Hi, we need a small mobile robot for parcel depots that have no room for a fixed sorter. Hundreds of them run on a raised indoor deck. Each gets one parcel at a loading point, drives it to its bin, tips its tray over its right-hand side and comes back. Parcels go up to 5 kg and 250 x 300 mm. It should do at least 1.4 m/s, and the tray should tip fully within a second.

The deck is level and laid with 500 mm square mats, each with a radio tag in its middle. The robot has to turn on the spot inside one mat, and cope with mat edges standing up to 2 mm proud. The loading point leaves 230 mm above the deck for the robot with its tray down. I want it at 10 kg, because one person lifts it off the deck. It has to work four hours on a charge, and it gets ten minutes at a dock that can supply 30 A. Dust and leaking parcels are normal, and neither may reach the electronics. If its drives lose power it must brake, not coast. Someone on the deck must also be able to cut the drives by hand.

We'd build 4,000 a year, and I'm aiming at €700 each for parts and assembly. We're a robot assembly shop that buys most parts in, and assembly is benches and hand tools. The run pays for plastic moulds and small press tools, but not for large press tools.

---

**Turning inside one mat**

The mat sets the plan. A robot that turns about its own middle sweeps a circle, so I draw the body as a 240 mm radius circle about the axle's midpoint and cut the flanks flat at ±190 mm. Two driven wheels at mid-length turn it on the spot. Steered wheels would need two more drives for the same turn. The tray reaches slightly further than the body, 241 mm, so the swept circle is 482 mm.

Two wheels need a caster at each end, and four points on an uneven deck can lift a drive wheel. I could spring both wheel drives, but that means two guided motor carriers. Springing one bought caster takes a plate, two pillars, two ball bushings and two springs, and the €700 aim decides for that. The front caster moves 4 mm up and 2 mm down. Its springs push with 22 N, rising to 26 N at the rubber stop. At about 11 kg the robot weighs 108 N; the casters take some 48 N and the drive wheels keep 60 N. A parcel in the middle adds 49 N to the wheels.

Each wheel gets a stock 42 mm gearmotor of 60 W and 3,000 rpm with an 8:1 stage. That gives 0.19 x 8 x 0.9 = 1.37 Nm, rated as 1.35 Nm, at 375 rpm. On an 80 mm wheel this is 1.57 m/s and 34 N of push. Accelerating 16 kg at 1.5 m/s² takes 24 N from the pair, so there is room.

The motors lie end to end across the body with 4 mm between their tails. The wheels stand 16.5 mm proud of the flanks and will get knocked. I therefore don't hang them on the gearbox shafts: each has its own C45 axle in two 6001 bearings, driven through an Oldham coupling. The bearing bracket is sawn from a 6063 extrusion and bored. Both brackets are dowelled to a 3 mm aluminium chassis plate, whose dowel holes come from one milling set-up, so the axles line up without adjustment.

**Getting the parcel over the lip**

A hinge under the tray's middle would balance the load, but it doesn't fit. The discharge lip is 182 mm out. Tipped 58° about a central hinge 79 mm high, it would end 27 mm below the deck. So the hinge goes under the right edge, 142 mm from the middle. There the tipped lip stands 93 mm above the deck and 34 mm outside the wheel.

The price is torque. The parcel alone needs 49 N x 0.142 m = 7 Nm. With the tray, acceleration and a parcel lying toward the far side, I size for 15 Nm. A 50 W motor with a 100:1 gearbox gives 0.16 x 100 x 0.7 = 11 Nm, too little directly on the hinge. A 21 mm crank pulling a 42 mm lever through a 72 mm coupler solves this. It starts near dead centre, where it multiplies torque by 6, just where the load is greatest. At mid-stroke the factor is 2, but the parcel's lever arm has then fallen to about 85 mm. The stroke takes 151° of crank, or 0.84 s at 30 rpm.

The same multiplication can do harm. Full torque at lift-off would put 1,800 N on a gearbox rated for 900 N radial. The controller therefore limits current by crank angle and keeps the hinge under 30 Nm, which is 790 N in the coupler at lift-off and 855 N at full tilt. There is no slip clutch. At the lowered end a steel sleeve stops a crank that overruns; at full tilt only the controller does. The coupler also pulls about 25 mm from the gearbox's face, past the shaft's end, so whether the 900 N rating holds there is to be tested. If it doesn't, the 30 Nm limit must come down toward the 15 Nm that the load needs.

The tray is a dish of yellow ABS, 3 mm thick and ribbed underneath. Its ends rise 50 mm above the floor to hold a parcel under braking, while the discharge side rises only 15 mm. At full tilt the curve at that lip would slope just 15° downhill, and cardboard could hang there. Five moulded fins bridge the curve and keep the slope near 45°.

The wheel drives fill the middle of the body, so the hinge and both lifting arms stand ahead of the axle. Two aluminium tubes, 20 x 12 x 2 mm, run back across the arms and carry the overhanging tray. With a 5 kg parcel 90 mm behind the axle, the more heavily loaded tube sees about 19 MPa at its screw hole. In travel the tray rests on four TPU posts, and the linkage is unloaded.

Tipping must not overturn the robot. A 5 kg parcel on the lip, 100 mm ahead of the axle, gives 5 Nm about the line from right wheel to front caster. With the tray tipped, the robot's own weight holds with about 12 Nm.

**Ten minutes at the dock**

Ten minutes at 30 A rules the cells. A pack that accepts only twice its capacity per hour would have to be 15 Ah to take 30 A. Ten lithium titanate cells of 4 Ah take it directly and weigh 1.45 kg. They hold 92 Wh, which allows 23 W on average over four hours. At 30 A they fill in 8 minutes, plus any tapering at the end. The charge enters through two silvered copper strips in a rear pocket, dead until docked.

**Slots, spills and wires**

The arms need open slots in the deck, so spills will get in. A sloped trough under the slots leads them to a drain through the belly. The casters run in wells of their own, open to the inside only round their heads.

The big covers are two-part mouldings with 1° of draft and 2.5 mm walls. The tub needs no slides; the shell needs one, for the sensor window. The caster bridge, battery strap, sensor stand and tilt frame are laser-cut and bent, since large press tools are out. Of the metal pieces, only contacts and battery bars, which are small, are blanked in dies.

No wire goes to the tray. A magnet on the lever tells a fixed sensor that the tray is down. The shell has a single lead, for its lamps. At the boards, power and signal wires end in keyed or labelled plugs.

**Putting it together**

The wheel drives and the tilt drive are built at the bench. So is the battery, but its bars are laser welded, so that bench is a pack maker's. The chassis drops into the tub, the casters go in from below, then boards, tilt drive, trough and battery from above. The wheels screw on from outside. The shell is lowered over the arms, and the tray goes on last with four screws. A hatch opens over the power board. Snap hooks would leave gaps there that let leaks in, so eight screws in blind holes press it on a foam gasket, and a rim keeps it straight between them. Reaching the battery means removing the tray and the shell's eight screws, which I accept.

**Against the brief**

- 5 kg parcel: met for torque and stability. Tray sag and the gearbox's bearing at peak load are to be tested.
- 250 x 300 mm: met; it lies inside the rim either way round. With its long side across the tray, its right edge rests about 8 mm up on the fins. Much larger boxes would rest their corners on the rim.
- 1.4 m/s: met, 1.57 m/s at rated motor speed. The motors are rated at 24 V and the pack's nominal 23 V falls as it empties, so the speed near the end of a charge is to be tested.
- Tip within 1 s: not shown yet. The 0.84 s is at steady motor speed and leaves 0.16 s for starting, stopping and a low battery. The motor's ramps must be worked out. Loaded, to be tested.
- Turn inside a 500 mm mat: met, 482 mm, if the robot stops within 9 mm of the mat's middle; how closely it can stop over the tag is to be tested. Centred on its mat, the tipped lip ends 10 mm inside the mat's edge, so the bin must begin right there.
- 2 mm edges: met for the drive wheels' grip when crossing edges. In reverse the casters touch the deck 184 mm ahead of the axle and 156 mm behind it, 340 mm apart. Parallel edges lie 500 mm apart, so they raise one caster at a time, which takes at most 2 x 184 / 156 = 2.4 mm of travel. Driving along an edge can raise both casters: going forward, nearly all 4 mm of travel is used; in reverse their trail asks for 4.4 mm, which the slide misses by 0.4 mm. Its rubber stops must sit at least that much higher, and grip there is to be tested. With the drive wheels raised instead, the front caster hangs 2 mm free, and the robot stands on its wheels and rear caster. Hard braking also reaches the stop, and the nose then clears the deck by about 4 mm.
- 230 mm height: met, 205 mm.
- 10 kg: missed. I estimate 11 kg; motors and cells alone are 4 kg. An aluminium tilt frame would save about 0.4 kg, if it is stiff enough; the other 0.6 kg must be found across all the made parts, since the chassis plate and brackets weigh only 1.2 kg together, or would you accept 11 kg?
- Four hours: to be tested against the 23 W average.
- Ten-minute charge: 8 minutes at full current; the taper is to be tested.
- Dirt: trough, wells and a gasket under the hatch are provided, but narrow gaps stay round the wheel guards and the casters' heads, and the wheel bearings have only their own seals. To be tested.
- Braking without power: met in function when the robot's supply is cut, by a relay that puts a resistor across the motors, but missed when a motor's fuse blows. Stopping distance is to be tested. Each motor's own fuse lies between it and that resistor, so a blown one would let the wheel coast; the brake circuit must be changed to work past the fuses, then tested with one blown. Nothing holds the robot at rest, so it relies on a level deck.
- Stop by hand: missed on a moving robot. A standing one has a rocker in the rear pocket, though it is small and low. A moving one needs a red latching stop button on the shell's left flank, in series with the rocker; that gives the shell a second lead. The button's place and the lead's way are still to be worked out: behind the left wheel only 26 mm lie between shell and battery, and ahead of it the lead must pass the wheel drive.
- 4,000 a year with hand tools: served by moulds, small dies and screwed modules; the battery's welding has to be bought in.
- €700: not costed; parts and assembly must be priced before release. Stock gearmotors, bought casters, one sprung caster and slide-free tub tooling serve it.

The model that follows doesn't have the stop button, the changed brake circuit or the higher rubber stops yet, and I won't release it without them; the weight waits for your answer.

design.py (build123d, millimetres) builds the pieces and their assembly, and ends with product, the parts list, where each made piece names the folder of its shop programs. Its other words: bodies: what moves as one, the first standing still; joins: how the copies of a body hold; joints: a tree, each at 0 in the pose drawn; stops: copies that meet at the end of a range; loops: pins that close a linkage; rolls: how it runs on the floor; springs: their two ends; order: each copy with the way it comes from, and how far; show: about six seconds of the product at work; along: threaded on before the wire is fixed; carries: the load of its use; yearly: how many are made in a year; spec: the ratings, loads, sizes and flows of such a product; drives: what moves each axis; tools: tool points with their payload; harnesses: wires and cables with their ends, holds and runs, cut to length; tolerances: datums, sizes and fits that matter, by piece. Part 1 of 3:

FILE: design.py
"""Tilt-tray parcel sorting robot. It drives along +Y and tips its tray toward +X."""
from functools import cache
from math import acos, atan2, cos, degrees, dist, radians, sin, sqrt, tan

from build123d import *


# Body: a circle about the axle's middle, so that it spins on one mat, with flat flanks
END_R, HALF_WIDTH, CORNER_R = 240, 190, 100
DECK_Z, SHOULDER_R = 130, 20
BELLY_Z, BELLY_R, STEP_Z, STEP_IN = 10, 3, 20, 3
WALL, DRAFT = 2.5, 1
COVE_R, ROOT_R, SHUT_OFF = 1.25, 0.6, 3  # inside corners of walls, roots of ribs, and the lean of edges at which a mould shuts
TUB_IN = 1.5  # the tub's wall at its step, inside the footprint
SEAM_LOW, SEAM_WHEEL, SEAM_REAR, SEAM_FRONT = 48, 83, 92, 57
SEAM_SIDE_RUN, SEAM_REAR_RUN, SEAM_FRONT_RUN = 156, 168, 140
ARCH_HALF, ARCH_X = 45, 176
ARCH_COVE_R = 1.2  # where the arches' end walls meet the tub's side
RECESS_W, RECESS_Z, SCREW_IN = 13, 107, 11.5
RECESS_SIDE_Y, RECESS_FRONT_ANGLE, RECESS_REAR_ANGLE = (-60, 56), 31, -55
BOSS_Z, BOSS_D, INSERT_D, INSERT_L = 80, 10, 5, 8
SCREW_TUBE_D, SHRINK_SLOT = 9, 1.5  # each shell screw has 1 mm of room toward and away from the middle
SLOT_Y, SLOT_W, SLOT_X = (62, 122), 8, (-34, 157)
GATE_MARK_D = 15
SPRUE_D, ACCESS_D, TIP_ROOM = 6, 11, (6, 1)
INNER_WALL, TUB_PIN_D, TUB_PINS = 2, 4, [(110, 152), (-110, 152)]
WINDOW, WINDOW_PITCH, WINDOW_Y = (20, 22), 23, -203
PANEL_W, PANEL_Y, PANEL_R, PANEL_DEPTH = 92, -182, 218, 0.5
HATCH, HATCH_AT, HATCH_T = (104, 102), (94, -82), 2
COLLAR_H, LEDGE_W, LEDGE_T, HATCH_SCREW_IN = 11, 9, 2, 5
GASKET_T, HATCH_RIM_H, GATE_POST_D = 1, 9, 2.4  # the gasket is 1.5 thick before it is pressed
BAND = [(147, 105), (141, 95), (54, 88), (48, 77)]  # right half, as x and z
POST_D, POST_H, POST_X, POST_Y, POST_FOOT_T, POST_SCREWS = 16, 21, 59, 189, 3, 26
POCKET, POCKET_Z, POCKET_R, POCKET_BACK = (78, 48), 72, 6, -216
POCKET_EAR_X, POCKET_EAR_Y, POCKET_EAR_Z, POCKET_EAR_T, POCKET_EAR_W, POCKET_EAR_REACH = 30, -206.5, 52, 3, 12, 7.5
CONTACT, CONTACT_T, CONTACT_Z, CONTACT_Y, TONGUE_T = (60, 21), 2, 83, -236, 3
TAIL_X, TAIL_W, TAIL_L, TAIL_HOLE = 15, 14, 41, 33
ANCHOR_D, ANCHOR_PITCH = 2, 6  # the pocket's back wall flows through these holes in each tail, and holds it against the dock's pull
SWITCH_Y, SWITCH_Z, PLINTH = -232, 59, (27, 20)
GAP = 0.2  # round moulded fittings
REBATE_GAP, REBATE_IN = 0.5, 1  # a fine rebate round the tub's notch for the pocket

# Tray, lowered
TRAY_Z, TRAY_T, DISH_R, TRAY_HALF, TRAY_END_R, TRAY_CORNER_R = 152, 3, 58, 140, 183, 46
RIM_Z, RIM_R, HUMP_Z, HUMP_RUN = 170, 1.2, 205, 152
SKIRT_Z, SKIRT_OUT, RIB_T, SKIRT_NOTCH = 146, 17, 1.8, 31
RAMP_Y, RAMP_X, RAMP_T = (-116, -58, 0, 58, 116), 116, 2.4
TRAY_SCREW_X = (-23, 60)
RIB_X, RIB_Y = (-106, -65, *TRAY_SCREW_X, 106), range(-158, 163, 20)
RAIL, RAIL_T, RAIL_Y, RAIL_SCREW_Y, RAIL_ACCESS_D = (20, 12), 2, (-126, 132), (-118, -58), 7

# Tilt linkage
HINGE_X, HINGE_Z, TILT, TILT_MAX = 142, 79, 53, 58
CRANK_X, CRANK_Z, CRANK_L, COUPLER_L = 62, 89, 21, 72
LEVER_L, LEVER_ANGLE, FLAG_L, FLAG_ANGLE = 42, 265, 32, 150  # from +X with the tray lowered
FRAME_T, FRAME_X, CHEEK_Y, CHEEK_TOP = 2.5, (34, 162), (23, 138), 117
LINK_Y, LINK_T, CRANK_T, COUPLER_T, ARM_T = 36, 8, 15, 5, 6
HINGE_D, PIN_D, CARRIER_D, CARRIER_PCD, CRANK_HUB_R, EYE_R = 8, 6, 32, 22, 12, 8
HINGE_BUSH, LINK_BUSH = (8, 10, 5.5, 15), (6, 8, 6, 12)  # bore, outside, length, flange
SPIGOT_D, END_PLAY = 12, 0.4  # of the carrier's hub
GEARBOX_D, GEARBOX_PILOT_D, GEARBOX_PCD, GEARBOX_THREAD = 52, 32, 40, 10  # 52 mm planetary flange
OUTPUT_D, CRANK_KEY, CRANK_KEY_SUNK, CRANK_KEYWAY_TO = 12, (4, 4, 14), 2.5, 7.8  # key DIN 6885 B: 89 MPa at the motor's rated torque
STOP_SLEEVE, OVERRUN = (5.3, 9, 10), 2  # the crank meets it so many degrees after the tray has met its posts
DOWEL_D, DOWEL_SEAT_D, DOWEL_SLIP_D, DOWEL_DEPTH, PIN_RECESS_D = 5, 4.98, 5.02, 12, 10  # ISO 2338 m6
DOWEL_POSITION = 0.04  # from the spigot, on which the reaming jigs are centred
BUSH_FLANGE, CLIP_T, RUN_PLAY, PRESS = 1, 0.7, 0.04, 0.03

# Wheel drive; places along the axle are measured from the centre plane
WHEEL_D, WHEEL_W, WHEEL_X, TYRE_R, SIPES = 80, 26, 180.5, 6, 30
HUB_D, DISH_D, DISH_FLOOR_D, WHEEL_PCD = 52, 46, 34, 22
EDGE_BREAK = 0.4
HUB_BAND_D, SIDEWALL, HUB_POCKET_D, WEB_X, WEB_T, PILOT_L = 66, 4.5, 44, 194, 4, 2
TYRE_KEYS, TYRE_KEY_D, TYRE_KEY_PCD = 6, 3, 59
MOTOR_X, MOTOR_D, MOTOR_FLANGE_T, MOTOR_PILOT_D, MOTOR_PCD = 116, 42, 5, 35, 50  # 42 mm planetary flange
SHAFT_D, SHAFT_L, KEY_W, KEY_L, KEY_SUNK, KEYWAY_TO = 10, 16, 3, 10, 1.8, 6.4  # key DIN 6885
WHEEL_MOTOR, TILT_MOTOR = (38, 61, 15), (65, 55, 15)  # lengths of gearbox, motor and encoder
COUPLING_X, COUPLING_D, COUPLING_L, COUPLING_HUB_L, TENON = 120, 25, 28, 9, (6, 3)  # Oldham coupling
BRACKET_W, BRACKET_L, BRACKET_LIP_D, BRACKET_FEET = 44, 58, 26, (34, (19, 45))
LOCATOR_D, LOCATOR_SEAT_D, LOCATOR_L = 4, 3.98, 10  # dowels ISO 2338 m6 between the chassis plate and its drives
LOCATOR_SLOT = 6  # the second dowel of each bracket stands in a slot that points at the first
BEARING, BEARING_X = (12, 28, 8), (150, 162)  # 6001
CIRCLIP_GROOVE, CIRCLIP_LUG = (29.4, 1.3), 4.8  # DIN 472 for a 28 bore
AXLE_X, AXLE_SHOULDER_D, AXLE_END_D, AXLE_END_X = 136, 16, 10, 186.5
BOSS_X, BOSS_FLANGE_X, BOSS_FLANGE_D, BOSS_SEAT_X, KEY_X = 170, 177, 32, 187, (178, 142)
GUARD, GUARD_T = (84, 66), 1.5

# Chassis and what it carries
PLATE_Z, PLATE_T, PLATE_IN, PLATE_REAR = 15, 3, 10, -194
TUB_SCREWS = [(x * s, y) for x, y in ((95, 178), (169, 92), (166, -108), (95, -174)) for s in (1, -1)]
CASTER_Y, CASTER_D, CASTER_TRAIL, CASTER_H, CASTER_HOLE_D = 170, 40, 14, 52, 80
CASTER_WELL_D, CASTER_WELL_Z, CASTER_NECK_D = 74, 47, 35
BRIDGE_T, BRIDGE_W, BRIDGE_LEG_X, BRIDGE_SCREW_X = 2, 32, 43, 57
PILLAR_X, CASTER_PLATE_T, DROOP, BUMP = 52, 3, 2, 4
GUIDE_BUSH, GUIDE_FLANGE, GUIDE_SCREWS = (8, 15, 45), (21, 32, 5), 24  # ball bushing LMH8L
DROOP_SLEEVE, BUMP_WASHER, PILLAR_WASHER = (8.2, 14), (8.4, 15, 4), (4.3, 20, 1.5)
SPRING_D, SPRING_WIRE, SPRING_FREE, SPRING_COILS = 19, 1.2, 69, 7  # 22 N on the front caster, 26 N at its stop
CELL, CELLS, PACK_AT, TERMINAL_Y, TERMINAL_H = (18, 70, 62), 10, (-63, -86), 23, 2
CELL_GAP, CELL_PAD = 1, (64, 56, 1.5)  # the foam between the cells takes up 0.3 on each cell's thickness
BUSBAR, SENSE_TAB, CELL_BOARD, TAP_PLUG_X, TAP_WINDOW = (30, 14, 1.2), (4, 11, 0.2), (186, 30), 48, (38, 14)
CRADLE_T, CRADLE_H, CRADLE_DRAFT, CELL_PLAY, BAY_W, BAY_Z, LID_H = 2, 63, 0.9, 0.4, 20, 50, 16
POLE_Y, FUSE_PITCH, FUSE_T, POLE_INSERT_D = -47, 30, 0.8, 6  # MIDI bolt-down fuse
POLE_FLANGE = (9, 1)  # of the pole inserts, so that their screws clamp no plastic
SEMS_L, SEMS_WASHER = 12, {4: (9, 1), 5: (11, 1.2)}  # the screws of the 30 A laps, with captive conical washers DIN 6908
LID_SCREW_X, LID_RIB_X, LEAD_NOTCH_W, MINUS_NOTCH_X, PACK_PIN_X = 76, (-66, -28, 10, 76), 14, 22, 80
STRAP_X, STRAP_T, STRAP_W, PAD, PAD_GAP = -80, 2, 20, (80, 16, 2), 1.6
READER, READER_SCREW_X = (60, 56, 6), 22
SENSOR, SENSOR_Z, SENSOR_Y, SENSOR_SCREW_X, STAND_T = (42, 18, 20), 91, 212, 15, 1.5
BOARD_T, STANDOFF_L, BOARD_EDGE = 1.6, 10, 5
BOARDS = {"Control": ((-122, 90), (88, 104)), "Drive": ((-21, 80), (98, 96)), "Power": ((107, -95), (104, 120))}  # middle and size
LAMP_BOARD, LAMP_BOARD_Y, LAMP_BOARD_Z, LAMP_SCREW_X = (92, 36), -194, 117, 41
TROUGH_X, TROUGH_Y, TROUGH_Z, TROUGH_T, TROUGH_KNEE_X, WELL_X = (-40, 164), (54, 133), (48, 124), 2, 122, (82, 108)
WELL_D, SUMP_Z, DRAIN_X, SPOUT_D, STANDPIPE_D, STANDPIPE_Z = 15, 58, 138, 16, 20, 43
TIE_MOUNT_H, THERMISTOR = 4, (6, 12)
M3_FREE, M4_FREE, M5_FREE, M8_FREE, CLINCH_HOLE, STANDOFF_HOLE = 3.4, 4.5, 5.5, 8.4, 5.4, 4.2

# Sizes that follow
AXLE_Z = WHEEL_D / 2
FLOOR_Z, ROOF_Z, PLATE_TOP = BELLY_Z + WALL, DECK_Z - WALL, PLATE_Z + PLATE_T
BOARD_Z = PLATE_Z + STANDOFF_L
LEDGE_Z = DECK_Z - HATCH_T - GASKET_T
CARRIER_Y = (SLOT_Y[0] + ARM_T / 2, SLOT_Y[1] - ARM_T / 2)
CARRIER_L = CARRIER_Y[1] - CARRIER_Y[0]
LEVER_SPACER_L = CARRIER_Y[0] - ARM_T - LINK_Y - LINK_T
SHAFT_END, GROOVE_W = 3, CLIP_T + 0.1
HUB_Y = (CHEEK_Y[0] + FRAME_T + BUSH_FLANGE + END_PLAY / 2, CHEEK_Y[1] - FRAME_T - BUSH_FLANGE - END_PLAY / 2)
HINGE_SPAN = HUB_Y[1] - HUB_Y[0] + 2 * HINGE_BUSH[2] + 3 * END_PLAY
HINGE_L = HINGE_SPAN + 2 * (GROOVE_W + SHAFT_END)
PIN_HEAD, PIN_GROOVE = (9, 1.5), LINK_T + LINK_BUSH[2] + 0.3
PIN_L = PIN_GROOVE + GROOVE_W + 1.7
OUTPUT_L = LINK_Y + LINK_T - CHEEK_Y[0]
RAIL_Z, STANDPIPE_FREE = SKIRT_Z - RAIL[1], STANDPIPE_D + 2 * INNER_WALL + 3
GUIDE_Z, SPRING_Z = CASTER_H - GUIDE_FLANGE[2], CASTER_H + CASTER_PLATE_T
PILLAR_TOP = GUIDE_Z + GUIDE_BUSH[2] + BUMP + BUMP_WASHER[2]
PILLAR_L, SPRING_L, DROOP_SLEEVE_L = PILLAR_TOP - PLATE_TOP, PILLAR_TOP - SPRING_Z, GUIDE_Z - DROOP - PLATE_TOP
CELL_PITCH, CELL_Z = CELL[0] + CELL_GAP, PLATE_TOP + CRADLE_T
PACK_L, CELL_TOP, LID_Z = CELLS * CELL_PITCH - CELL_GAP, CELL_Z + CELL[2], PLATE_TOP + CRADLE_H
RIM_OUT = CELL_PLAY + CRADLE_T + 1
LID_HALF, LID_Y = (CELL[1] + BAY_W) / 2 + RIM_OUT, PACK_AT[1] - BAY_W / 2
STRAP_LEG, STRAP_SCREW = LID_HALF + 2, LID_HALF + 12
POSTS = [(sx * POST_X, sy * POST_Y) for sy in (-1, 1) for sx in (-1, 1)]
POST_HOLES = [(x, y + s * POST_SCREWS / 2) for x, y in POSTS for s in (-1, 1)]
TRAY_SCREWS = [(x, y) for y in SLOT_Y for x in TRAY_SCREW_X]
RAIL_SCREWS = [(x, y) for y in RAIL_SCREW_Y for x in TRAY_SCREW_X]
FRAME_SCREWS = [(FRAME_X[0] + 12, 62), (FRAME_X[0] + 12, 122), (HINGE_X - 24, 74), (HINGE_X - 24, 110)]
FRAME_DOWELS = [(FRAME_X[0] + 12, 40), (FRAME_X[1] - 10, 122)]
TRAY_GATE = (0, min(RIB_Y, key=abs))
DRAIN = (DRAIN_X, sum(SLOT_Y) / 2)
CASTERS = [(0, CASTER_Y), (0, -CASTER_Y)]
WELLS = [(x, sum(SLOT_Y) / 2) for x in WELL_X]
BRIDGE_SCREWS = [(s * BRIDGE_SCREW_X, -CASTER_Y) for s in (-1, 1)]
STRAP_SCREWS = [(STRAP_X, LID_Y + s * STRAP_SCREW) for s in (-1, 1)]
PACK_PINS = [(PACK_AT[0] + s * PACK_PIN_X, PACK_AT[1]) for s in (-1, 1)]
SENSOR_FEET = [(s * 28, SENSOR_Y + 9) for s in (-1, 1)]
TOP_SCREWS = FRAME_SCREWS + WELLS + BRIDGE_SCREWS + STRAP_SCREWS + SENSOR_FEET
BRACKET_SCREWS = [(sx * (MOTOR_X + z), sy * BRACKET_FEET[0] / 2) for sx in (1, -1) for z in BRACKET_FEET[1] for sy in (-1, 1)]
BRACKET_DOWELS = [(sx * (MOTOR_X + sum(BRACKET_FEET[1]) / 2), sy * BRACKET_FEET[0] / 2) for sx in (1, -1) for sy in (-1, 1)]
DOWEL_HOLES, DOWEL_SLOTS = BRACKET_DOWELS[::2], BRACKET_DOWELS[1::2]
PILLARS = [(s * PILLAR_X, CASTER_Y) for s in (-1, 1)]
GUIDE_HOLES = [(sx * PILLAR_X, sy * GUIDE_SCREWS / 2) for sx in (-1, 1) for sy in (-1, 1)]
POCKET_SCREWS = [(s * POCKET_EAR_X, POCKET_EAR_Y) for s in (-1, 1)]
ANCHORS = [(TAIL_X + s * ANCHOR_PITCH / 2, POCKET_BACK + WALL / 2 - CONTACT_Y) for s in (-1, 1)]
LAMP_SCREWS = [(s * LAMP_SCREW_X, LAMP_BOARD_Y) for s in (-1, 1)]
HATCH_SCREWS = [(sx * (HATCH[0] / 2 - HATCH_SCREW_IN), sy * (HATCH[1] / 2 - HATCH_SCREW_IN)) for sy in (-1, 0, 1) for sx in (-1, 0, 1) if sx or sy]  # from the hatch's middle
READER_SCREWS = [(s * READER_SCREW_X, 0) for s in (-1, 1)]
BOARD_SCREWS = [(x + sx * (w / 2 - BOARD_EDGE), y + sy * (h / 2 - BOARD_EDGE)) for (x, y), (w, h) in BOARDS.values() for sy in (-1, 1) for sx in (-1, 1)]

# Middle lines of the bent pieces
FRAME_LINE = [(CHEEK_Y[0] + FRAME_T / 2, CHEEK_TOP), (CHEEK_Y[0] + FRAME_T / 2, PLATE_TOP + FRAME_T / 2),
              (CHEEK_Y[1] - FRAME_T / 2, PLATE_TOP + FRAME_T / 2), (CHEEK_Y[1] - FRAME_T / 2, HINGE_Z + 16)]
SENSOR_LINE = [(SENSOR_Y + 15, PLATE_TOP + STAND_T / 2), (SENSOR_Y - STAND_T / 2, PLATE_TOP + STAND_T / 2), (SENSOR_Y - STAND_T / 2, SENSOR_Z + 11)]


def hat(leg_x, end_x, foot_z, top_z):
    return [(-end_x, foot_z), (-leg_x, foot_z), (-leg_x, top_z), (leg_x, top_z), (leg_x, foot_z), (end_x, foot_z)]


BRIDGE_LINE = hat(BRIDGE_LEG_X, BRIDGE_SCREW_X + 8, PLATE_TOP + BRIDGE_T / 2, CASTER_H + BRIDGE_T / 2)
STRAP_LINE = hat(STRAP_LEG, STRAP_SCREW + 7, PLATE_TOP + STRAP_T / 2, LID_Z + LID_H + PAD_GAP + STRAP_T / 2)


def polar(centre, radius, angle):
    return (centre[0] + radius * cos(radians(angle)), centre[1] + radius * sin(radians(angle)))


def heading(a, b):
    return degrees(atan2(b[1] - a[1], b[0] - a[0]))


HINGE, CRANK = (HINGE_X, HINGE_Z), (CRANK_X, CRANK_Z)


def crank_angle(tilt):
    pin = polar(HINGE, LEVER_L, LEVER_ANGLE - tilt)
    diagonal = dist(CRANK, pin)
    return heading(CRANK, pin) - degrees(acos((diagonal**2 + CRANK_L**2 - COUPLER_L**2) / (2 * diagonal * CRANK_L)))


LEVER_PIN, CRANK_ANGLE = polar(HINGE, LEVER_L, LEVER_ANGLE - TILT), crank_angle(TILT)
STOP_ANGLE = round(crank_angle(0) + OVERRUN + degrees(acos((CRANK_HUB_R - EYE_R) / CRANK_L) - acos((2 * CRANK_HUB_R + STOP_SLEEVE[1]) / GEARBOX_PCD)), 1)
GEARBOX_HOLES = [polar((0, 0), GEARBOX_PCD / 2, a) for a in (0, 90, 180, 270)]
CRANK_PIN = polar(CRANK, CRANK_L, CRANK_ANGLE)
TRAY_SWITCH = polar(HINGE, FLAG_L, FLAG_ANGLE)

# The eight shell screws, each with +X pointing out of the body
CORNER = (HALF_WIDTH - CORNER_R, sqrt((END_R - CORNER_R) ** 2 - (HALF_WIDTH - CORNER_R) ** 2))
RIGHT_SCREWS = [(polar((0, 0), END_R - SCREW_IN, RECESS_REAR_ANGLE), RECESS_REAR_ANGLE), *[((HALF_WIDTH - SCREW_IN, y), 0) for y in RECESS_SIDE_Y],
                (polar(CORNER, CORNER_R - SCREW_IN, RECESS_FRONT_ANGLE), RECESS_FRONT_ANGLE)]
SHELL_SCREWS = [Pos(s * x, y) * Rot(0, 0, a if s > 0 else 180 - a) for (x, y), a in RIGHT_SCREWS for s in (1, -1)]

UP = (Align.CENTER, Align.CENTER, Align.MIN)
DOWN = (Align.CENTER, Align.CENTER, Align.MAX)
FAR = 700


# ---------------------------------------------------------------- shared features
def level(z):
    return Plane.XY.offset(z)


def across(y):
    """An upright sketch plane at y, in x and z; it faces the rear."""
    return Plane.XZ.offset(-y)


def plan(end_r, half, corner_r):
    with BuildSketch() as outline:
        Circle(end_r)
        Rectangle(2 * half, FAR, mode=Mode.INTERSECT)
        fillet(outline.vertices(), corner_r)
    return outline.sketch


def body_plan(inset):
    return plan(END_R - inset, HALF_WIDTH - inset, CORNER_R - inset)


def tray_plan(out):
    return plan(TRAY_END_R + out, TRAY_HALF + out, TRAY_CORNER_R + out)


def drafted(outline, z, to, angle=DRAFT):
    """A prism that has the outline at z and narrows toward the other height."""
    with BuildPart() as prism:
        with BuildSketch(level(z)):
            add(outline)
        extrude(amount=to - z)
        sides = [f for f in prism.faces() if abs(f.normal_at().Z) < 0.5]
        draft(sides, Plane((0, 0, z), z_dir=(0, 0, to - z)), angle)
    return prism.part


def creases(part):
    """The edges at which two faces meet at an angle."""
    normals = {}
    for face in part.faces():
        for edge in face.edges():
            normals.setdefault(edge, []).append(face.normal_at(edge @ 0.5))
    return ShapeList(edge for edge, pair in normals.items() if pair[0].get_angle(pair[-1]) > 10)


def edges_at(part, z):
    """The edges that lie level at that height."""
    return part.edges().filter_by(lambda edge: all(abs((edge @ t).Z - z) < 0.01 for t in (0, 0.3, 1)))


def roots_at(part, z):
    """The edges round all that stands free on the floor at that height."""
    floor = part.faces().filter_by(Plane.XY).filter_by_position(Axis.Z, z - 0.01, z + 0.01).sort_by(SortBy.AREA)[-1]
    return floor.inner_wires().edges()


def oblong(width, length, radius, at=(0, 0)):
    with BuildSketch() as outline:
        with Locations(at):
            RectangleRounded(width, length, radius) if radius else Rectangle(width, length)
    return outline.sketch


def peg(d, z, to, angle=0.5):
    """A round boss or core pin, d across at z, that widens toward the other height."""
    return turned([(0, z), (d / 2, z), (d / 2 + abs(to - z) * tan(radians(angle)), to), (0, to)])


def turned(profile):
    """A round body about Z from its corners as radius and height."""
    with BuildPart() as body:
        with BuildSketch(Plane.XZ):
            Polygon(*profile, align=None)
        revolve(axis=Axis.Z)
    return body.part


def wave(run, low, high, half, crown=0.5):
    """All that lies under a level line with one smooth swell in its middle."""
    knee = (run * crown, high - (high - low) * crown)
    with BuildSketch() as outline:
        with BuildLine():
            ThreePointArc((-knee[0], knee[1]), (0, high), knee)
            TangentArc((run, low), knee, tangent=(-1, 0))
            TangentArc((-run, low), (-knee[0], knee[1]), tangent=(1, 0))
            Polyline((run, low), (half, low), (half, -100), (-half, -100), (-half, low), (-run, low))
        make_face()
    return outline.sketch


def bent(line, t):
    """The section of a strip bent along a middle line, with an inside radius of one thickness."""
    points = [Vector(*p) for p in line]
    lefts = [Vector(a.Y - b.Y, b.X - a.X).normalized() for a, b in zip(points, points[1:])]
    mitres = [lefts[0], *[(a + b) / (1 + a.dot(b)) for a, b in zip(lefts, lefts[1:])], lefts[-1]]
    with BuildSketch() as section:
        Polygon(*[p - m * t / 2 for p, m in zip(points, mitres)], *[p + m * t / 2 for p, m in zip(points, mitres)][::-1], align=None)
        for p, m, a, b in zip(points[1:], mitres[1:], lefts, lefts[1:]):
            inward = m * (t / 2 if a.cross(b).Z > 0 else -t / 2)
            fillet(section.vertices().sort_by_distance(p + inward)[0], t)
            fillet(section.vertices().sort_by_distance(p - inward)[0], 2 * t)
    return section.sketch


def link(hub_r, eye_r, length, angle=0):
    """Two round ends joined by their tangents."""
    lean = degrees(acos((hub_r - eye_r) / length))
    eye = polar((0, 0), length, angle)
    with BuildSketch() as outline:
        with BuildLine():
            hub = ThreePointArc(*[polar((0, 0), hub_r, angle + a) for a in (lean, 180, -lean)])
            end = ThreePointArc(*[polar(eye, eye_r, angle + a) for a in (-lean, 0, lean)])
            Line(hub @ 1, end @ 0)
            Line(end @ 1, hub @ 0)
        make_face()
    return outline.sketch


PITCH = {3: 0.5, 4: 0.7, 5: 0.8, 8: 1.25}


def tapped(d, depth):
    """A blind tapped hole, going down from z = 0, drilled three pitches deeper than its thread."""
    core, floor = (d - PITCH[d]) / 2, -depth - 3 * PITCH[d]
    return turned([(0, 0), (d / 2, 0), (d / 2, -depth), (core, -depth), (core, floor), (0, floor - core * tan(radians(31)))])


def facing(at, out):
    return Plane(at, z_dir=out).location


# ---------------------------------------------------------------- shell, tub and their fittings
@cache
def under_seam():
    """The room under the wavy seam between tub and shell."""
    corner_y = SEAM_SIDE_RUN + 4
    with BuildPart() as room:
        with BuildSketch(Plane.YZ):
            add(wave(SEAM_SIDE_RUN, SEAM_LOW, SEAM_WHEEL, corner_y, 0.4))
        extrude(amount=FAR / 2, both=True)
        with BuildSketch(across(-corner_y)):
            add(wave(SEAM_REAR_RUN, SEAM_LOW, SEAM_REAR, FAR / 2, 0.6))
        extrude(amount=FAR / 4, dir=(0, -1, 0))
        with BuildSketch(across(corner_y)):
            add(wave(SEAM_FRONT_RUN, SEAM_LOW, SEAM_FRONT, FAR / 2))
        extrude(amount=FAR / 4, dir=(0, 1, 0))
    return room.part


@cache
def shell_skin(depth=0):
    """The shell's outer shape, or the shape so deep under it."""
    with BuildPart() as skin:
        add(drafted(body_plan(depth), SEAM_LOW - 1, DECK_Z - depth))
        fillet(skin.edges().group_by(Axis.Z)[-1], SHOULDER_R - depth)
    return skin.part


@cache
def tub_skin(depth=0):
    """The tub's outer shape, or the shape so deep under it."""
    with BuildPart() as skin:
        add(drafted(body_plan(TUB_IN + STEP_IN + depth), STEP_Z + depth, BELLY_Z + depth))
        fillet(skin.edges().group_by(Axis.Z)[0], max(BELLY_R - depth, 1))
        add(drafted(body_plan(TUB_IN + depth), STEP_Z + depth, SEAM_REAR + 9 + depth, -DRAFT))
        inner, outer = Wire.combine(edges_at(skin, STEP_Z + depth)).sort_by(SortBy.LENGTH)
        fillet((outer if depth else inner).edges(), COVE_R)
    return skin.part


def recess(wall=0):
    """A screw recess in the shoulder, or the cup round it."""
    with BuildSketch() as outline:
        SlotCenterPoint((10, 0), (0, 0), RECESS_W + 2 * wall)
    with BuildPart() as cup:
        add(drafted(outline.sketch, RECESS_Z - wall, DECK_Z + 2, -2))
        fillet(edges_at(cup, RECESS_Z - wall), COVE_R + wall / 4)
    return cup.part


def band_prism(grow=0, angle=0):
    with BuildPart() as prism:
        with BuildSketch(across(170)) as outline:
            Polygon(*BAND[::-1], *[(-x, z) for x, z in BAND], align=None)
            if grow:
                offset(amount=grow, kind=Kind.INTERSECTION)
            fillet(outline.vertices(), 1)
        extrude(amount=90, dir=(0, 1, 0))
        if angle:
            draft(prism.faces().filter_by(Axis.Y, reverse=True), Plane((0, 182, 0), z_dir=(0, 1, 0)), angle)
    return prism.part


def pocket_notch(way, angle=DRAFT, gap=GAP):
    """The opening for the contact pocket: open upward in the tub (1), downward in the shell (-1)."""
    half, root = POCKET[0] / 2 + gap, POCKET_Z - way * (POCKET[1] / 2 + gap)
    flare, mouth = half + 60 * tan(radians(angle)), root + way * 60
    with BuildPart() as notch:
        with BuildSketch(across(-228)) as outline:
            Polygon((-half, root), (half, root), (flare, mouth), (-flare, mouth), align=None)
            fillet(outline.vertices().group_by(Axis.Y)[0 if way > 0 else -1], POCKET_R)
        extrude(amount=100, dir=(0, -1, 0))
    return notch.part


def wheel_arches(wall=0):
    """The wheels' rooms, whose open backs lean outward; or the same with the walls at their ends."""
    with BuildPart() as arch:
        with BuildSketch(Plane.XZ):
            Polygon((ARCH_X, BELLY_Z), (END_R, BELLY_Z), (END_R, DECK_Z), polar((ARCH_X, BELLY_Z), DECK_Z, 90 - SHUT_OFF), align=None)
        extrude(amount=END_R, both=True)
        add(drafted(oblong(FAR, 2 * (ARCH_HALF + wall), 0), BELLY_Z, SEAM_REAR), mode=Mode.INTERSECT)
    return [Rot(0, 0, a) * arch.part for a in (0, 180)]


def screw_tubes(d, z, to):
    """The tubes round the shell's screws, or their bores: oval toward the middle, since shell and tub never shrink quite alike"""
    with BuildSketch() as oval:
        SlotCenterToCenter(SHRINK_SLOT, d)
    tube = drafted(oval.sketch, z, to, -0.5)
    return [Pos(x, y) * Rot(0, 0, heading((0, 0), (x, y))) * tube for x, y, _ in (place.position for place in SHELL_SCREWS)]


def hatch_well(grow=0, z=DECK_Z, to=DECK_Z - COLLAR_H):
    return drafted(oblong(HATCH[0] + 2 * grow, HATCH[1] + 2 * grow, max(3 + grow, 2), HATCH_AT), z, to)


def make_shell():
    with BuildPart() as room:
        add(shell_skin(WALL))
        with Locations(*SHELL_SCREWS):
            add(recess(WALL), mode=Mode.SUBTRACT)
        fillet(creases(room) - edges_at(room, SEAM_LOW - 1), COVE_R)
    with BuildPart() as shell:
        add(shell_skin())
        add(room.part, mode=Mode.SUBTRACT)
        add([under_seam(), pocket_notch(-1), band_prism()], mode=Mode.SUBTRACT)
        # screw recesses, with tubes down to the tub's bosses
        add(screw_tubes(SCREW_TUBE_D, BOSS_Z, RECESS_Z - 1))
        fillet(creases(shell) & edges_at(shell, RECESS_Z - WALL), ROOT_R)
        add(screw_tubes(M4_FREE, RECESS_Z + 1, BOSS_Z - 1), mode=Mode.SUBTRACT)
        with Locations(*SHELL_SCREWS):
            add(recess(), mode=Mode.SUBTRACT)
        # ribs stiffen the deck and carry the posts
        for y in (-152, -12, 34, 152):
            add(drafted(oblong(290, 1.5, 0, (0, y)), ROOF_Z, ROOF_Z - 7))
        for x, y, length in ((-POST_X, 0, 2 * POST_Y + 22), (POST_X, 176, 48), (POST_X, -176, 48)):
            add(drafted(oblong(1.5, length, 0, (x, y)), ROOF_Z, ROOF_Z - 6))
        # bosses for the posts and the lamp board
        with Locations(*POST_HOLES):
            add(peg(6.4, ROOF_Z - 7, ROOF_Z))
            add(peg(2.3, ROOF_Z - 5.5, DECK_Z + 1, 0), mode=Mode.SUBTRACT)
        with Locations(*LAMP_SCREWS):
            add(peg(6.4, LAMP_BOARD_Z + BOARD_T, ROOF_Z))
            add(peg(2.3, ROOF_Z, LAMP_BOARD_Z, 0), mode=Mode.SUBTRACT)
        # hatch opening: a collar, with a ledge all round for the gasket, and blind bosses under it
        add(hatch_well(2))
        fillet(roots_at(shell, ROOF_Z), ROOT_R)
        add(hatch_well(0.3, to=LEDGE_Z), mode=Mode.SUBTRACT)
        add(hatch_well(0.3, DECK_Z - COLLAR_H, LEDGE_Z - LEDGE_T), mode=Mode.SUBTRACT)
        add(hatch_well(-LEDGE_W), mode=Mode.SUBTRACT)
        with Locations(HATCH_AT), Locations(*HATCH_SCREWS):
            add(peg(6.4, LEDGE_Z - 9, LEDGE_Z - 1))
            add(peg(2.3, LEDGE_Z - 7.5, LEDGE_Z + 1, 0), mode=Mode.SUBTRACT)
        # arm slots, lamp windows and the ring round the gate
        with BuildSketch(level(DECK_Z)):
            with Locations(*[(sum(SLOT_X) / 2, y) for y in SLOT_Y]):
                SlotOverall(SLOT_X[1] - SLOT_X[0], SLOT_W)
            with Locations((0, WINDOW_Y)), GridLocations(WINDOW_PITCH, 0, 3, 1):
                RectangleRounded(*WINDOW, 1)
        extrude(amount=-WALL, mode=Mode.SUBTRACT)
        with BuildSketch(level(DECK_Z)):
            Circle(GATE_MARK_D / 2)
            Circle(GATE_MARK_D / 2 - 1, mode=Mode.SUBTRACT)
        extrude(amount=-0.3, mode=Mode.SUBTRACT)
        # a shallow panel round the lamp windows
        with BuildSketch(level(DECK_Z)) as panel:
            Circle(PANEL_R)
            with Locations((0, PANEL_Y)):
                Rectangle(PANEL_W, END_R, align=(Align.CENTER, Align.MAX), mode=Mode.INTERSECT)
            fillet(panel.vertices(), 4)
        extrude(amount=-PANEL_DEPTH, mode=Mode.SUBTRACT)
    return shell.part


def boss_core(top):
    """The pin that hollows a tall boss from below."""
    return peg(5.4, top - INSERT_L - 5, BELLY_Z - 1)


def screw_cup(wall=0):
    with BuildPart() as cup:
        add(peg(10 + 2 * wall, PLATE_Z - WALL + wall, BELLY_Z + wall - 1, 5))
        fillet(edges_at(cup, PLATE_Z - WALL + wall), ROOT_R)
    return cup.part


def caster_well(wall=0):
    with BuildPart() as well:
        add(peg(CASTER_WELL_D + 2 * wall, BELLY_Z, CASTER_WELL_Z + wall, -DRAFT))
        fillet(edges_at(well, CASTER_WELL_Z + wall), COVE_R + wall)
    return well.part


def drain_bore(wall=0):
    return peg(STANDPIPE_D + 2 * wall, STANDPIPE_Z, BELLY_Z, DRAFT)


def access_slots(wall=0):
    with BuildSketch(level(BELLY_Z)) as slots, GridLocations(2 * MOTOR_X + sum(BRACKET_FEET[1]), BRACKET_FEET[0], 2, 2):
        SlotCenterToCenter(BRACKET_FEET[1][1] - BRACKET_FEET[1][0], ACCESS_D + 2 * wall)
    return slots.sketch


def make_tub():
    rib = drafted(oblong(SCREW_IN - 2, 1.2, 0, (SCREW_IN / 2 - 1, 0)), BOSS_Z - 1, STEP_Z + 1, -0.5)
    with BuildPart() as room:
        add(tub_skin(WALL))
        # walls close the wheel arches at both ends
        add(wheel_arches(WALL), mode=Mode.SUBTRACT)
        fillet([edge for edge in creases(room) if abs(edge.center().X) > ARCH_X + 8 and edge.bounding_box().size.Z > STEP_Z], ARCH_COVE_R)
    with BuildPart() as tub:
        add(tub_skin())
        add(room.part, mode=Mode.SUBTRACT)
        with Locations(*SHELL_SCREWS):
            add(rib)
        # ribs tie the pocket's bosses to the rear wall
        for s in (1, -1):
            add(drafted(oblong(2, 36, 0, (s * POCKET_EAR_X, POCKET_EAR_Y - 18)), FLOOR_Z - 1, POCKET_Z - POCKET[1] / 2 - 1, 0.6) & tub_skin(WALL / 2))
        add(under_seam(), mode=Mode.INTERSECT)
        add([pocket_notch(1), *wheel_arches()], mode=Mode.SUBTRACT)
        # the rebate's sides lean enough for the mould to shut on
        add(pocket_notch(1, SHUT_OFF, REBATE_GAP) - drafted(body_plan(REBATE_IN), STEP_Z, DECK_Z, 0.6), mode=Mode.SUBTRACT)
        # above the seam the ribs stand back, and centre the shell
        with Locations(*SHELL_SCREWS):
            add(rib & drafted(oblong(2 * (SCREW_IN - 3.4), 10, 0), BOSS_Z, STEP_Z, -0.6))
        # bosses for threaded inserts
        for places, top in ((SHELL_SCREWS, BOSS_Z), (POCKET_SCREWS, POCKET_EAR_Z)):
            with Locations(*places):
                add(peg(BOSS_D, top, FLOOR_Z - 1))
                add([peg(INSERT_D, top - INSERT_L - 2, top + 1, 0), boss_core(top)], mode=Mode.SUBTRACT)
        # cups that carry the chassis plate and hide its screws
        with Locations(*TUB_SCREWS):
            add(screw_cup(WALL))
            add([screw_cup(), peg(M4_FREE, BELLY_Z, PLATE_Z + 1, 0)], mode=Mode.SUBTRACT)
        # wells shut the casters out of the electronics' room, and a standpipe drains the trough
        with Locations(*CASTERS):
            add(caster_well(INNER_WALL))
            add([caster_well(), peg(CASTER_NECK_D, CASTER_WELL_Z, CASTER_H, 0)], mode=Mode.SUBTRACT)
        with Locations(DRAIN):
            add(drain_bore(INNER_WALL))
            add(drain_bore(), mode=Mode.SUBTRACT)
        # a driver reaches the bracket screws through collars that the chassis plate closes
        extrude(access_slots(INNER_WALL), PLATE_Z - BELLY_Z)
        extrude(access_slots(), PLATE_Z - BELLY_Z, mode=Mode.SUBTRACT)
        fillet(roots_at(tub, FLOOR_Z), COVE_R)
        # pins locate the chassis plate, and dimples clear the tips of its screws
        with Locations(*TUB_PINS):
            add(solid([(TUB_PIN_D / 2, FLOOR_Z), (TUB_PIN_D / 2 - 0.06, PLATE_TOP), (TUB_PIN_D / 2 - 1, PLATE_TOP + 2)]))
        with Locations(*[(x, y, FLOOR_Z) for x, y in TOP_SCREWS]):
            Cylinder(TIP_ROOM[0] / 2, TIP_ROOM[1], align=DOWN, mode=Mode.SUBTRACT)
        with Locations(*[facing((x, y, BELLY_Z), (0, 0, -1)) for x, y in READER_SCREWS]):
            CounterSinkHole(M3_FREE / 2, 3.36, WALL, 90)  # ISO 10642 M3
    return tub.part


def make_front_band():
    with BuildPart() as band:
        add(band_prism(-GAP / 2, 0.6) & shell_skin())
        add(band_prism(3) & shell_skin(WALL))  # flange behind the shell's wall
        add(shell_skin(WALL + 1.2), mode=Mode.SUBTRACT)
    return band.part


def make_lamp_lens():
    with BuildPart() as lens:
        add(drafted(oblong(2 * WINDOW_PITCH + WINDOW[0] + 6, WINDOW[1] + 4, 2), 0, -1.2))
        with GridLocations(WINDOW_PITCH, 0, 3, 1):
            add(drafted(oblong(WINDOW[0] - GAP, WINDOW[1] - GAP, 1), 0, WALL - PANEL_DEPTH))
            add(drafted(oblong(WINDOW[0] - 4, WINDOW[1] - 4, 1), -1.2, WALL - PANEL_DEPTH - 1.6, 3), mode=Mode.SUBTRACT)
    return lens.part


def make_hatch():
    """A plate whose rim keeps it straight on its gasket between the screws, and leads it into the opening."""
    width, length = [side - 2 * LEDGE_W - 2 for side in HATCH]
    with BuildPart() as hatch:
        add(drafted(oblong(*HATCH, 3), -HATCH_T, 0))
        add(drafted(oblong(width, length, 3), -1, -HATCH_RIM_H) - drafted(oblong(width - 2.4, length - 2.4, 1.8), -HATCH_RIM_H, -HATCH_T))
        add(peg(GATE_POST_D, -HATCH_RIM_H, -HATCH_T))  # the gate is on its free end
        with Locations(*HATCH_SCREWS):
            Hole(1.6)
    return hatch.part


def make_hatch_gasket():
    with BuildPart() as gasket:
        with BuildSketch():
            RectangleRounded(HATCH[0] - 1, HATCH[1] - 1, 3)
            RectangleRounded(HATCH[0] - 2 * LEDGE_W, HATCH[1] - 2 * LEDGE_W, 2, mode=Mode.SUBTRACT)
            with Locations(*HATCH_SCREWS):
                Circle(1.6, mode=Mode.SUBTRACT)
        extrude(amount=GASKET_T)
    return gasket.part


def make_rest_post():
    with BuildPart() as post:
        with BuildSketch():
            for angle in (90, 270):
                add(link(10.5, 4.5, POST_SCREWS / 2, angle))
            with GridLocations(0, POST_SCREWS, 1, 2):
                Circle(1.6, mode=Mode.SUBTRACT)
        extrude(amount=POST_FOOT_T)
        add(peg(POST_D, POST_H, POST_FOOT_T, DRAFT))
        fillet(post.edges().group_by(Axis.Z)[-1], 1)
        add(peg(POST_D - 8, POST_H - 4, 0, DRAFT), mode=Mode.SUBTRACT)
    return post.part


def make_contact():
    """The docking edge lies along X at y = 0; the tail takes a ring lug."""
    with BuildPart() as contact:
        with BuildSketch() as outline:
            Rectangle(*CONTACT, align=(Align.CENTER, Align.MIN))
            with Locations((TAIL_X, 0)):
                Rectangle(TAIL_W, TAIL_L, align=(Align.CENTER, Align.MIN))
            fillet(outline.vertices(), 1)
            with Locations((TAIL_X, TAIL_HOLE)):
                Circle(M4_FREE / 2, mode=Mode.SUBTRACT)
            with Locations(*ANCHORS):
                Circle(ANCHOR_D / 2, mode=Mode.SUBTRACT)
        extrude(amount=CONTACT_T)
    return contact.part


CONTACTS = [Pos(0, CONTACT_Y, CONTACT_Z) * Rot(0, a, 0) * Pos(0, 0, TONGUE_T / 2) for a in (0, 180)]


def pocket_skin(depth=0):
    mouth = Plane((0, 0, POCKET_Z), x_dir=(1, 0, 0), z_dir=(0, 1, 0))
    with BuildPart() as skin:
        add(drafted(oblong(POCKET[0] - 2 * depth, POCKET[1] - 2 * depth, POCKET_R - depth), -END_R - 1, POCKET_BACK + WALL - depth, 1.5))
        fillet(skin.edges().group_by(Axis.Z)[-1], COVE_R + WALL - depth)
    return mouth * skin.part


def plinth(depth=0):
    """The step in the pocket's floor that carries the main switch, or the room behind it."""
    face = Plane((0, 0, SWITCH_Z), x_dir=(1, 0, 0), z_dir=(0, 1, 0))
    with BuildPart() as step:
        add(drafted(oblong(PLINTH[0] - 2 * depth, PLINTH[1] - 2 * depth, 1.5), SWITCH_Y + depth, POCKET_BACK + 1 + 2 * depth, -DRAFT))
        if depth:
            fillet(step.edges().group_by(Axis.Z)[0], INNER_WALL / 2)
    return face * step.part


def make_contact_pocket():
    with BuildPart() as room:
        add(pocket_skin(WALL))
        add(plinth(), mode=Mode.SUBTRACT)
        fillet(creases(room).filter_by_position(Axis.Y, SWITCH_Y + 1, 0), INNER_WALL / 2)
    with BuildPart() as pocket:
        add(pocket_skin())
        # forked ears: the charger's push goes into the screws' shanks
        with Locations(*[(x, y, POCKET_EAR_Z + POCKET_EAR_T / 2) for x, y in POCKET_SCREWS]):
            add(Rot(-90, 0, 0) * drafted(oblong(POCKET_EAR_W, POCKET_EAR_T + 0.1, ROOT_R), -8.5, POCKET_EAR_REACH, 0.5))
        fillet(creases(pocket).filter_by_position(Axis.Y, POCKET_BACK, POCKET_EAR_Y), COVE_R)
        add(room.part, mode=Mode.SUBTRACT)
        Cylinder(END_R - 0.5, FAR, mode=Mode.INTERSECT)
        add(plinth(INNER_WALL), mode=Mode.SUBTRACT)
        with Locations((0, SWITCH_Y, SWITCH_Z)):
            Box(19.2, 3 * INNER_WALL, 12.9, mode=Mode.SUBTRACT)  # KCD1 rocker cut-out
        # tongue between the two contacts
        with BuildSketch(level(CONTACT_Z)), Locations((0, POCKET_BACK)):
            Trapezoid(CONTACT[0] - 2, POCKET_BACK - CONTACT_Y - 1, 90 - DRAFT, rotation=180, align=(Align.CENTER, Align.MIN))
        extrude(amount=TONGUE_T / 2, both=True)
        # the ears' slots
        with BuildSketch(level(POCKET_EAR_Z - 1)), Locations(*[(x, y + 10) for x, y in POCKET_SCREWS]):
            add(link(M4_FREE / 2 + 0.3, M4_FREE / 2, 10, 270))
        extrude(amount=POCKET_EAR_T + 2, mode=Mode.SUBTRACT)
        add([place * make_contact() for place in CONTACTS], mode=Mode.SUBTRACT)
    return pocket.part


# ---------------------------------------------------------------- tray
@cache
def dish(depth=0):
    """The tray's underside before its rim is cut, or the shape so far above it."""
    with BuildPart() as skin:
        with BuildSketch(level(TRAY_Z + depth)):
            add(tray_plan(DISH_R - depth))
        extrude(amount=DISH_R + 10)
        fillet(skin.edges().group_by(Axis.Z)[0], DISH_R - depth)
    return skin.part


def under_rim(drop=0):
    with BuildPart() as room:
        with BuildSketch(Plane.XZ):
            add(wave(HUMP_RUN, RIM_Z - drop, HUMP_Z - drop, FAR / 2, 0.4))
        extrude(amount=FAR / 2, both=True)
    return room.part


def ramp(y):
    """A fin that leads the parcel from the floor over the discharge lip."""
    inner_r = DISH_R - TRAY_T
    corner_y = sqrt((TRAY_END_R - TRAY_CORNER_R) ** 2 - (TRAY_HALF - TRAY_CORNER_R) ** 2)
    rim_r = TRAY_CORNER_R + sqrt(inner_r**2 - (TRAY_Z + DISH_R - RIM_Z) ** 2)
    lip_x = TRAY_HALF - TRAY_CORNER_R + sqrt(rim_r**2 - max(abs(y) - corner_y, 0) ** 2)
    with BuildPart() as fin:
        with BuildSketch(across(y)):
            Polygon((RAMP_X - 4, TRAY_Z + TRAY_T - 1), (lip_x, TRAY_Z + TRAY_T - 1), (lip_x, RIM_Z - 1), align=None)
        extrude(amount=RAMP_T, both=True)
        add(drafted(oblong(FAR, RAMP_T, 0, (0, y)), TRAY_Z, RIM_Z), mode=Mode.INTERSECT)
        add(dish(TRAY_T / 2), mode=Mode.INTERSECT)
    return fin.part


def make_tray():
    seat_z, top = DECK_Z + POST_H, TRAY_Z + 10
    within = drafted(tray_plan(SKIRT_OUT - RIB_T / 2), SKIRT_Z, top)
    with BuildPart() as underside:
        add(drafted(tray_plan(SKIRT_OUT), SKIRT_Z, top, -DRAFT))
        add(drafted(tray_plan(SKIRT_OUT - RIB_T), SKIRT_Z, top), mode=Mode.SUBTRACT)
        # ribs
        for x in RIB_X:
            add(drafted(oblong(RIB_T - 0.2, 2 * sqrt((TRAY_END_R + SKIRT_OUT - RIB_T / 2) ** 2 - x**2), 0, (x, 0)), SKIRT_Z, top, -DRAFT))
        add([drafted(oblong(FAR, RIB_T, 0, (0, y)), SKIRT_Z, top, -DRAFT) & within for y in RIB_Y])
        with Locations(TRAY_GATE):
            add(peg(4.2, SKIRT_Z, top, DRAFT))
        with Locations(*[(x, y, seat_z) for x, y in POSTS]):
            Box(SKIRT_NOTCH, 30, 10, align=DOWN, mode=Mode.SUBTRACT)
        # rings that rest on the posts and bosses for the rails
        with Locations(*POSTS):
            add(peg(POST_D - 3, seat_z, top, DRAFT) - peg(POST_D - 7, top, seat_z, DRAFT))
        with Locations(*TRAY_SCREWS):
            add(peg(10, SKIRT_Z, top, DRAFT))
        with Locations(*RAIL_SCREWS):
            add(peg(6.4, SKIRT_Z, top, DRAFT))
    with BuildPart() as tray:
        add(dish())
        add(dish(TRAY_T), mode=Mode.SUBTRACT)
        add(under_rim(), mode=Mode.INTERSECT)
        fillet([e for f in tray.faces() if f.bounding_box().min.Z > RIM_Z - 0.1 for e in f.edges() if e.length > 3 * TRAY_T], RIM_R)
        add(underside.part - dish(TRAY_T / 2))
        add([ramp(y) for y in RAMP_Y])
        with Locations(*[(x, y, TRAY_Z + TRAY_T) for x, y in TRAY_SCREWS]):
            CounterSinkHole(M4_FREE / 2, 4.48, 10, 90)  # ISO 10642 M4
        with Locations(*RAIL_SCREWS):
            add(peg(2.3, TRAY_Z + 0.7, SKIRT_Z, 0), mode=Mode.SUBTRACT)
    return tray.part

def make_tray_rail():
    """A tube that lies across both arms and carries the tray's overhang"""
    with BuildPart() as rail:
        with BuildSketch(across(RAIL_Y[1])):
            Rectangle(*RAIL)
            Rectangle(RAIL[0] - 2 * RAIL_T, RAIL[1] - 2 * RAIL_T, mode=Mode.SUBTRACT)
        extrude(amount=RAIL_Y[1] - RAIL_Y[0])
        with Locations(*[(0, y) for y in SLOT_Y]):
            Hole(M4_FREE / 2, FAR)
        with Locations(*[(0, y) for y in RAIL_SCREW_Y]):
            Hole(M3_FREE / 2, FAR)
            Cylinder(RAIL_ACCESS_D / 2, RAIL[1], align=DOWN, mode=Mode.SUBTRACT)
    return rail.part


# ---------------------------------------------------------------- chassis
def make_chassis_plate():
    with BuildPart() as plate:
        with BuildSketch() as outline:
            add(body_plan(PLATE_IN))
            with Locations((0, PLATE_REAR)):
                Rectangle(FAR, 100, align=(Align.CENTER, Align.MAX), mode=Mode.SUBTRACT)
            SlotCenterPoint((0, -END_R), (0, -CASTER_Y), CASTER_HOLE_D, mode=Mode.SUBTRACT)
            with Locations((0, sum(RECESS_SIDE_Y) / 2)), GridLocations(2 * (HALF_WIDTH - SCREW_IN), 0, 2, 1):
                Rectangle(BOSS_D + 4, RECESS_SIDE_Y[1] - RECESS_SIDE_Y[0], mode=Mode.SUBTRACT)
            with Locations(*SHELL_SCREWS):
                SlotCenterPoint((10, 0), (0, 0), BOSS_D + 4, mode=Mode.SUBTRACT)
            RectangleRounded(READER[0] + 10, READER[1] + 8, 4, mode=Mode.SUBTRACT)
            with Locations(TUB_PINS[1]):
                SlotCenterToCenter(2, TUB_PIN_D + 0.1, mode=Mode.SUBTRACT)
            with Locations(*DOWEL_SLOTS):
                SlotOverall(LOCATOR_SLOT, LOCATOR_D, rotation=90, mode=Mode.SUBTRACT)
            for at, (width, length) in (BOARDS["Control"], BOARDS["Power"]):
                add(oblong(width - 26, length - 26, 10, at), mode=Mode.SUBTRACT)
            holes = ((CASTER_HOLE_D, CASTERS[:1]), (CLINCH_HOLE, TOP_SCREWS + TUB_SCREWS), (STANDOFF_HOLE, BOARD_SCREWS), (M5_FREE, BRACKET_SCREWS), (M4_FREE, PILLARS + PACK_PINS),
                     (LOCATOR_D, DOWEL_HOLES), (LOCATOR_SEAT_D, FRAME_DOWELS), (TUB_PIN_D + 0.1, TUB_PINS[:1]), (STANDPIPE_FREE, [DRAIN]))
            for d, places in holes:
                with Locations(*places):
                    Circle(d / 2, mode=Mode.SUBTRACT)
        extrude(amount=PLATE_T)
    return plate.part


def make_caster_bridge():
    with BuildPart() as bridge:
        extrude(Plane.XZ * bent(BRIDGE_LINE, BRIDGE_T), BRIDGE_W / 2, both=True)
        Hole(M8_FREE / 2, FAR)
        with GridLocations(2 * BRIDGE_SCREW_X, 0, 2, 1):
            Hole(M4_FREE / 2, FAR)
    return bridge.part


def make_caster_plate():
    with BuildPart() as plate:
        with BuildSketch():
            Rectangle(2 * PILLAR_X, 22)
            Circle(M8_FREE / 2, mode=Mode.SUBTRACT)
            with GridLocations(2 * PILLAR_X, 0, 2, 1):
                RectangleRounded(GUIDE_FLANGE[0] + 2, GUIDE_FLANGE[1] + 2, 5)
                Circle(GUIDE_BUSH[1] / 2 + GAP, mode=Mode.SUBTRACT)
            with Locations(*GUIDE_HOLES):
                Circle(1.5, mode=Mode.SUBTRACT)
        extrude(amount=CASTER_PLATE_T)
    return plate.part


def stepped(start, steps, first=0.5, last=0.5):
    """The outside of a shaft from its steps (diameter, end), with a chamfer at each end."""
    corners = [(d / 2, z) for (d, end), begin in zip(steps, [start] + [end for _, end in steps]) for z in (begin, end)]
    (r0, z0), (r1, z1) = corners[0], corners[-1]
    return [(r0 - first, z0), (r0, z0 + abs(first)), *corners[1:-1], (r1, z1 - abs(last)), (r1 - last, z1)]


def bored(start, steps, first=0.5, last=0.5):
    return stepped(start, steps, -first, -last)


def solid(outside):
    return turned([(0, outside[0][1]), *outside, (0, outside[-1][1])])


def ring(bore, d, z, to):
    return turned([(bore / 2, z), (d / 2, z), (d / 2, to), (bore / 2, to)])


PILLAR_D = GUIDE_BUSH[0] - 0.01  # g6
PILLAR = stepped(0, [(PILLAR_D, PILLAR_L)], 0.3)
M4_DEPTH, M5_DEPTH = 10, 12


def make_caster_pillar():
    with BuildPart() as pillar:
        add(solid(PILLAR))
        with Locations(Pos(0, 0, PILLAR_L), Rot(180, 0, 0)):
            add(tapped(4, M4_DEPTH), mode=Mode.SUBTRACT)
    return pillar.part


def make_caster_spring():
    return ring(SPRING_D - 2 * SPRING_WIRE, SPRING_D, 0, SPRING_L)


def make_sensor_stand():
    with BuildPart() as stand:
        extrude(Plane.YZ * bent(SENSOR_LINE, STAND_T), SENSOR_FEET[1][0] + 7, both=True)
        with Locations(*SENSOR_FEET):
            Hole(M4_FREE / 2, FAR)
        with Locations(across(SENSOR_Y)), Locations((0, SENSOR_Z)):
            Hole(7.5, 5)
            with GridLocations(2 * SENSOR_SCREW_X, 0, 2, 1):
                Hole(M3_FREE / 2, 5)
    return stand.part


# ---------------------------------------------------------------- battery pack, about the middle of its cells
CELL_X = [(k - (CELLS - 1) / 2) * CELL_PITCH for k in range(CELLS)]
LINKS = [(x + CELL_PITCH / 2, (-1) ** k * TERMINAL_Y) for k, x in enumerate(CELL_X[:-1])]
TAPS = [(x, y / TERMINAL_Y * (CELL_BOARD[1] + 1) / 2) for x, y in [(CELL_X[0], -TERMINAL_Y), *LINKS, (CELL_X[-1], -TERMINAL_Y)]]
BUSBAR_H = CRADLE_T + CELL[2] + TERMINAL_H
POLES = [(CELL_X[0], POLE_Y, BUSBAR_H), (CELL_X[-1], POLE_Y, BUSBAR_H), (CELL_X[-1] - FUSE_PITCH, POLE_Y, BUSBAR_H + BUSBAR[2])]  # minus, plus, and plus behind the fuse
LID_EARS = [Pos(sx * LID_SCREW_X, sy * (LID_HALF + 4) - BAY_W / 2) * Rot(0, 0, 90 * sy) for sy in (-1, 1) for sx in (-1, 1)]
POLE_BAR = (BUSBAR[1], BUSBAR[1] - TERMINAL_Y - POLE_Y)


def rim_plan(depth=0):
    return oblong(PACK_L + 2 * (RIM_OUT - depth), 2 * (LID_HALF - depth), 0, (0, -BAY_W / 2))


def cradle_skin(depth=0):
    """The cells' box, which widens at its top into a bay for the poles and the fuse."""
    flank = CELL[1] / 2 + CELL_PLAY + CRADLE_T - depth
    with BuildPart() as skin:
        add(drafted(rim_plan(depth), CRADLE_H, depth, CRADLE_DRAFT))
        add(drafted(oblong(FAR, 2 * BAY_W, 0, (0, -flank - BAY_W)), 0, BAY_Z + depth, CRADLE_DRAFT), mode=Mode.SUBTRACT)
        fillet(edges_at(skin, BAY_Z + depth).sort_by(Axis.Y)[-1], COVE_R + depth)
        fillet(creases(skin) - edges_at(skin, CRADLE_H), COVE_R + CRADLE_T - depth)
    return skin.part


def lid_ear(z, to):
    with BuildSketch() as outline:
        Circle(3.2)
        Rectangle(5, 6.4, align=(Align.MAX, Align.CENTER))
    return drafted(outline.sketch, z, to)


def make_cell_cradle():
    bosses = [(x, y, top - POLE_FLANGE[1]) for x, y, top in POLES]
    with BuildPart() as cradle:
        add(cradle_skin())
        add(cradle_skin(CRADLE_T), mode=Mode.SUBTRACT)
        add([Pos(x, y) * peg(2 * POLE_INSERT_D - 1, top, BAY_Z + 1) for x, y, top in bosses])
        fillet(roots_at(cradle, BAY_Z + CRADLE_T), ROOT_R)
        for x, y, top in bosses:
            with Locations((x, y)):
                add([peg(POLE_INSERT_D, top - INSERT_L, top, 0), peg(M5_FREE, BAY_Z + CRADLE_T, top)], mode=Mode.SUBTRACT)
        with Locations(*LID_EARS):
            add([lid_ear(CRADLE_H, CRADLE_H - 9), peg(4.6, CRADLE_H + 1, CRADLE_H, 5)])
            add(peg(2.3, CRADLE_H - 7.5, CRADLE_H + 1, 0), mode=Mode.SUBTRACT)
        with GridLocations(2 * PACK_PIN_X, 0, 2, 1):
            add(peg(M4_FREE - 0.8, -PLATE_T, 0, 3))
    return cradle.part


def lid_skin(depth=0):
    with BuildPart() as skin:
        add(drafted(rim_plan(depth), 0, LID_H - depth))
        fillet(skin.edges() - edges_at(skin, 0), COVE_R + CRADLE_T - depth)
    return skin.part


def lead_notches():
    return [drafted(oblong(LEAD_NOTCH_W, 4 * CRADLE_T, 0, (x, -BAY_W / 2 - LID_HALF)), 0, LID_H - 2 * CRADLE_T, 3) for x in (MINUS_NOTCH_X, POLES[2][0])]


def make_battery_lid():
    with BuildPart() as lid:
        add(lid_skin())
        add([lid_skin(CRADLE_T), *lead_notches()], mode=Mode.SUBTRACT)
        # ribs press the cell board on its foam, and so hold the cells down
        add([drafted(oblong(1.4, PAD[1], 0, (x, 0)), LID_H - 1, BUSBAR_H + BUSBAR[2] - CRADLE_H, 0.5) for x in LID_RIB_X])
        fillet(roots_at(lid, LID_H - CRADLE_T), ROOT_R)
        with Locations(*LID_EARS):
            add(lid_ear(0, 3))
            add([peg(4.9, 1.2, 0, 5), peg(3.2, 0, 3, 0)], mode=Mode.SUBTRACT)
        extrude(level(LID_H) * oblong(*TAP_WINDOW, 2, (TAP_PLUG_X, 0)), -CRADLE_T, mode=Mode.SUBTRACT)
    return lid.part


def make_battery_strap():
    with BuildPart() as strap:
        extrude(Plane.XZ * bent(STRAP_LINE, STRAP_T), STRAP_W / 2, both=True)
        with GridLocations(2 * STRAP_SCREW, 0, 2, 1):
            Hole(M4_FREE / 2, FAR)
    return strap.part


def make_battery_pad():
    with BuildPart() as pad:
        Box(*PAD, align=UP)
    return pad.part


def make_cell_pad():
    with BuildPart() as pad:
        Box(*CELL_PAD, align=UP)
    return pad.part


def make_busbar():
    with BuildPart() as busbar:
        extrude(oblong(*BUSBAR[:2], 2), BUSBAR[2])
    return busbar.part


def make_pole_bar():
    """From an end cell's terminal to the screw at the origin."""
    with BuildPart() as bar:
        extrude(oblong(*POLE_BAR, 2, (0, (POLE_BAR[1] - POLE_BAR[0]) / 2)), BUSBAR[2])
        Hole(M5_FREE / 2)
    return bar.part
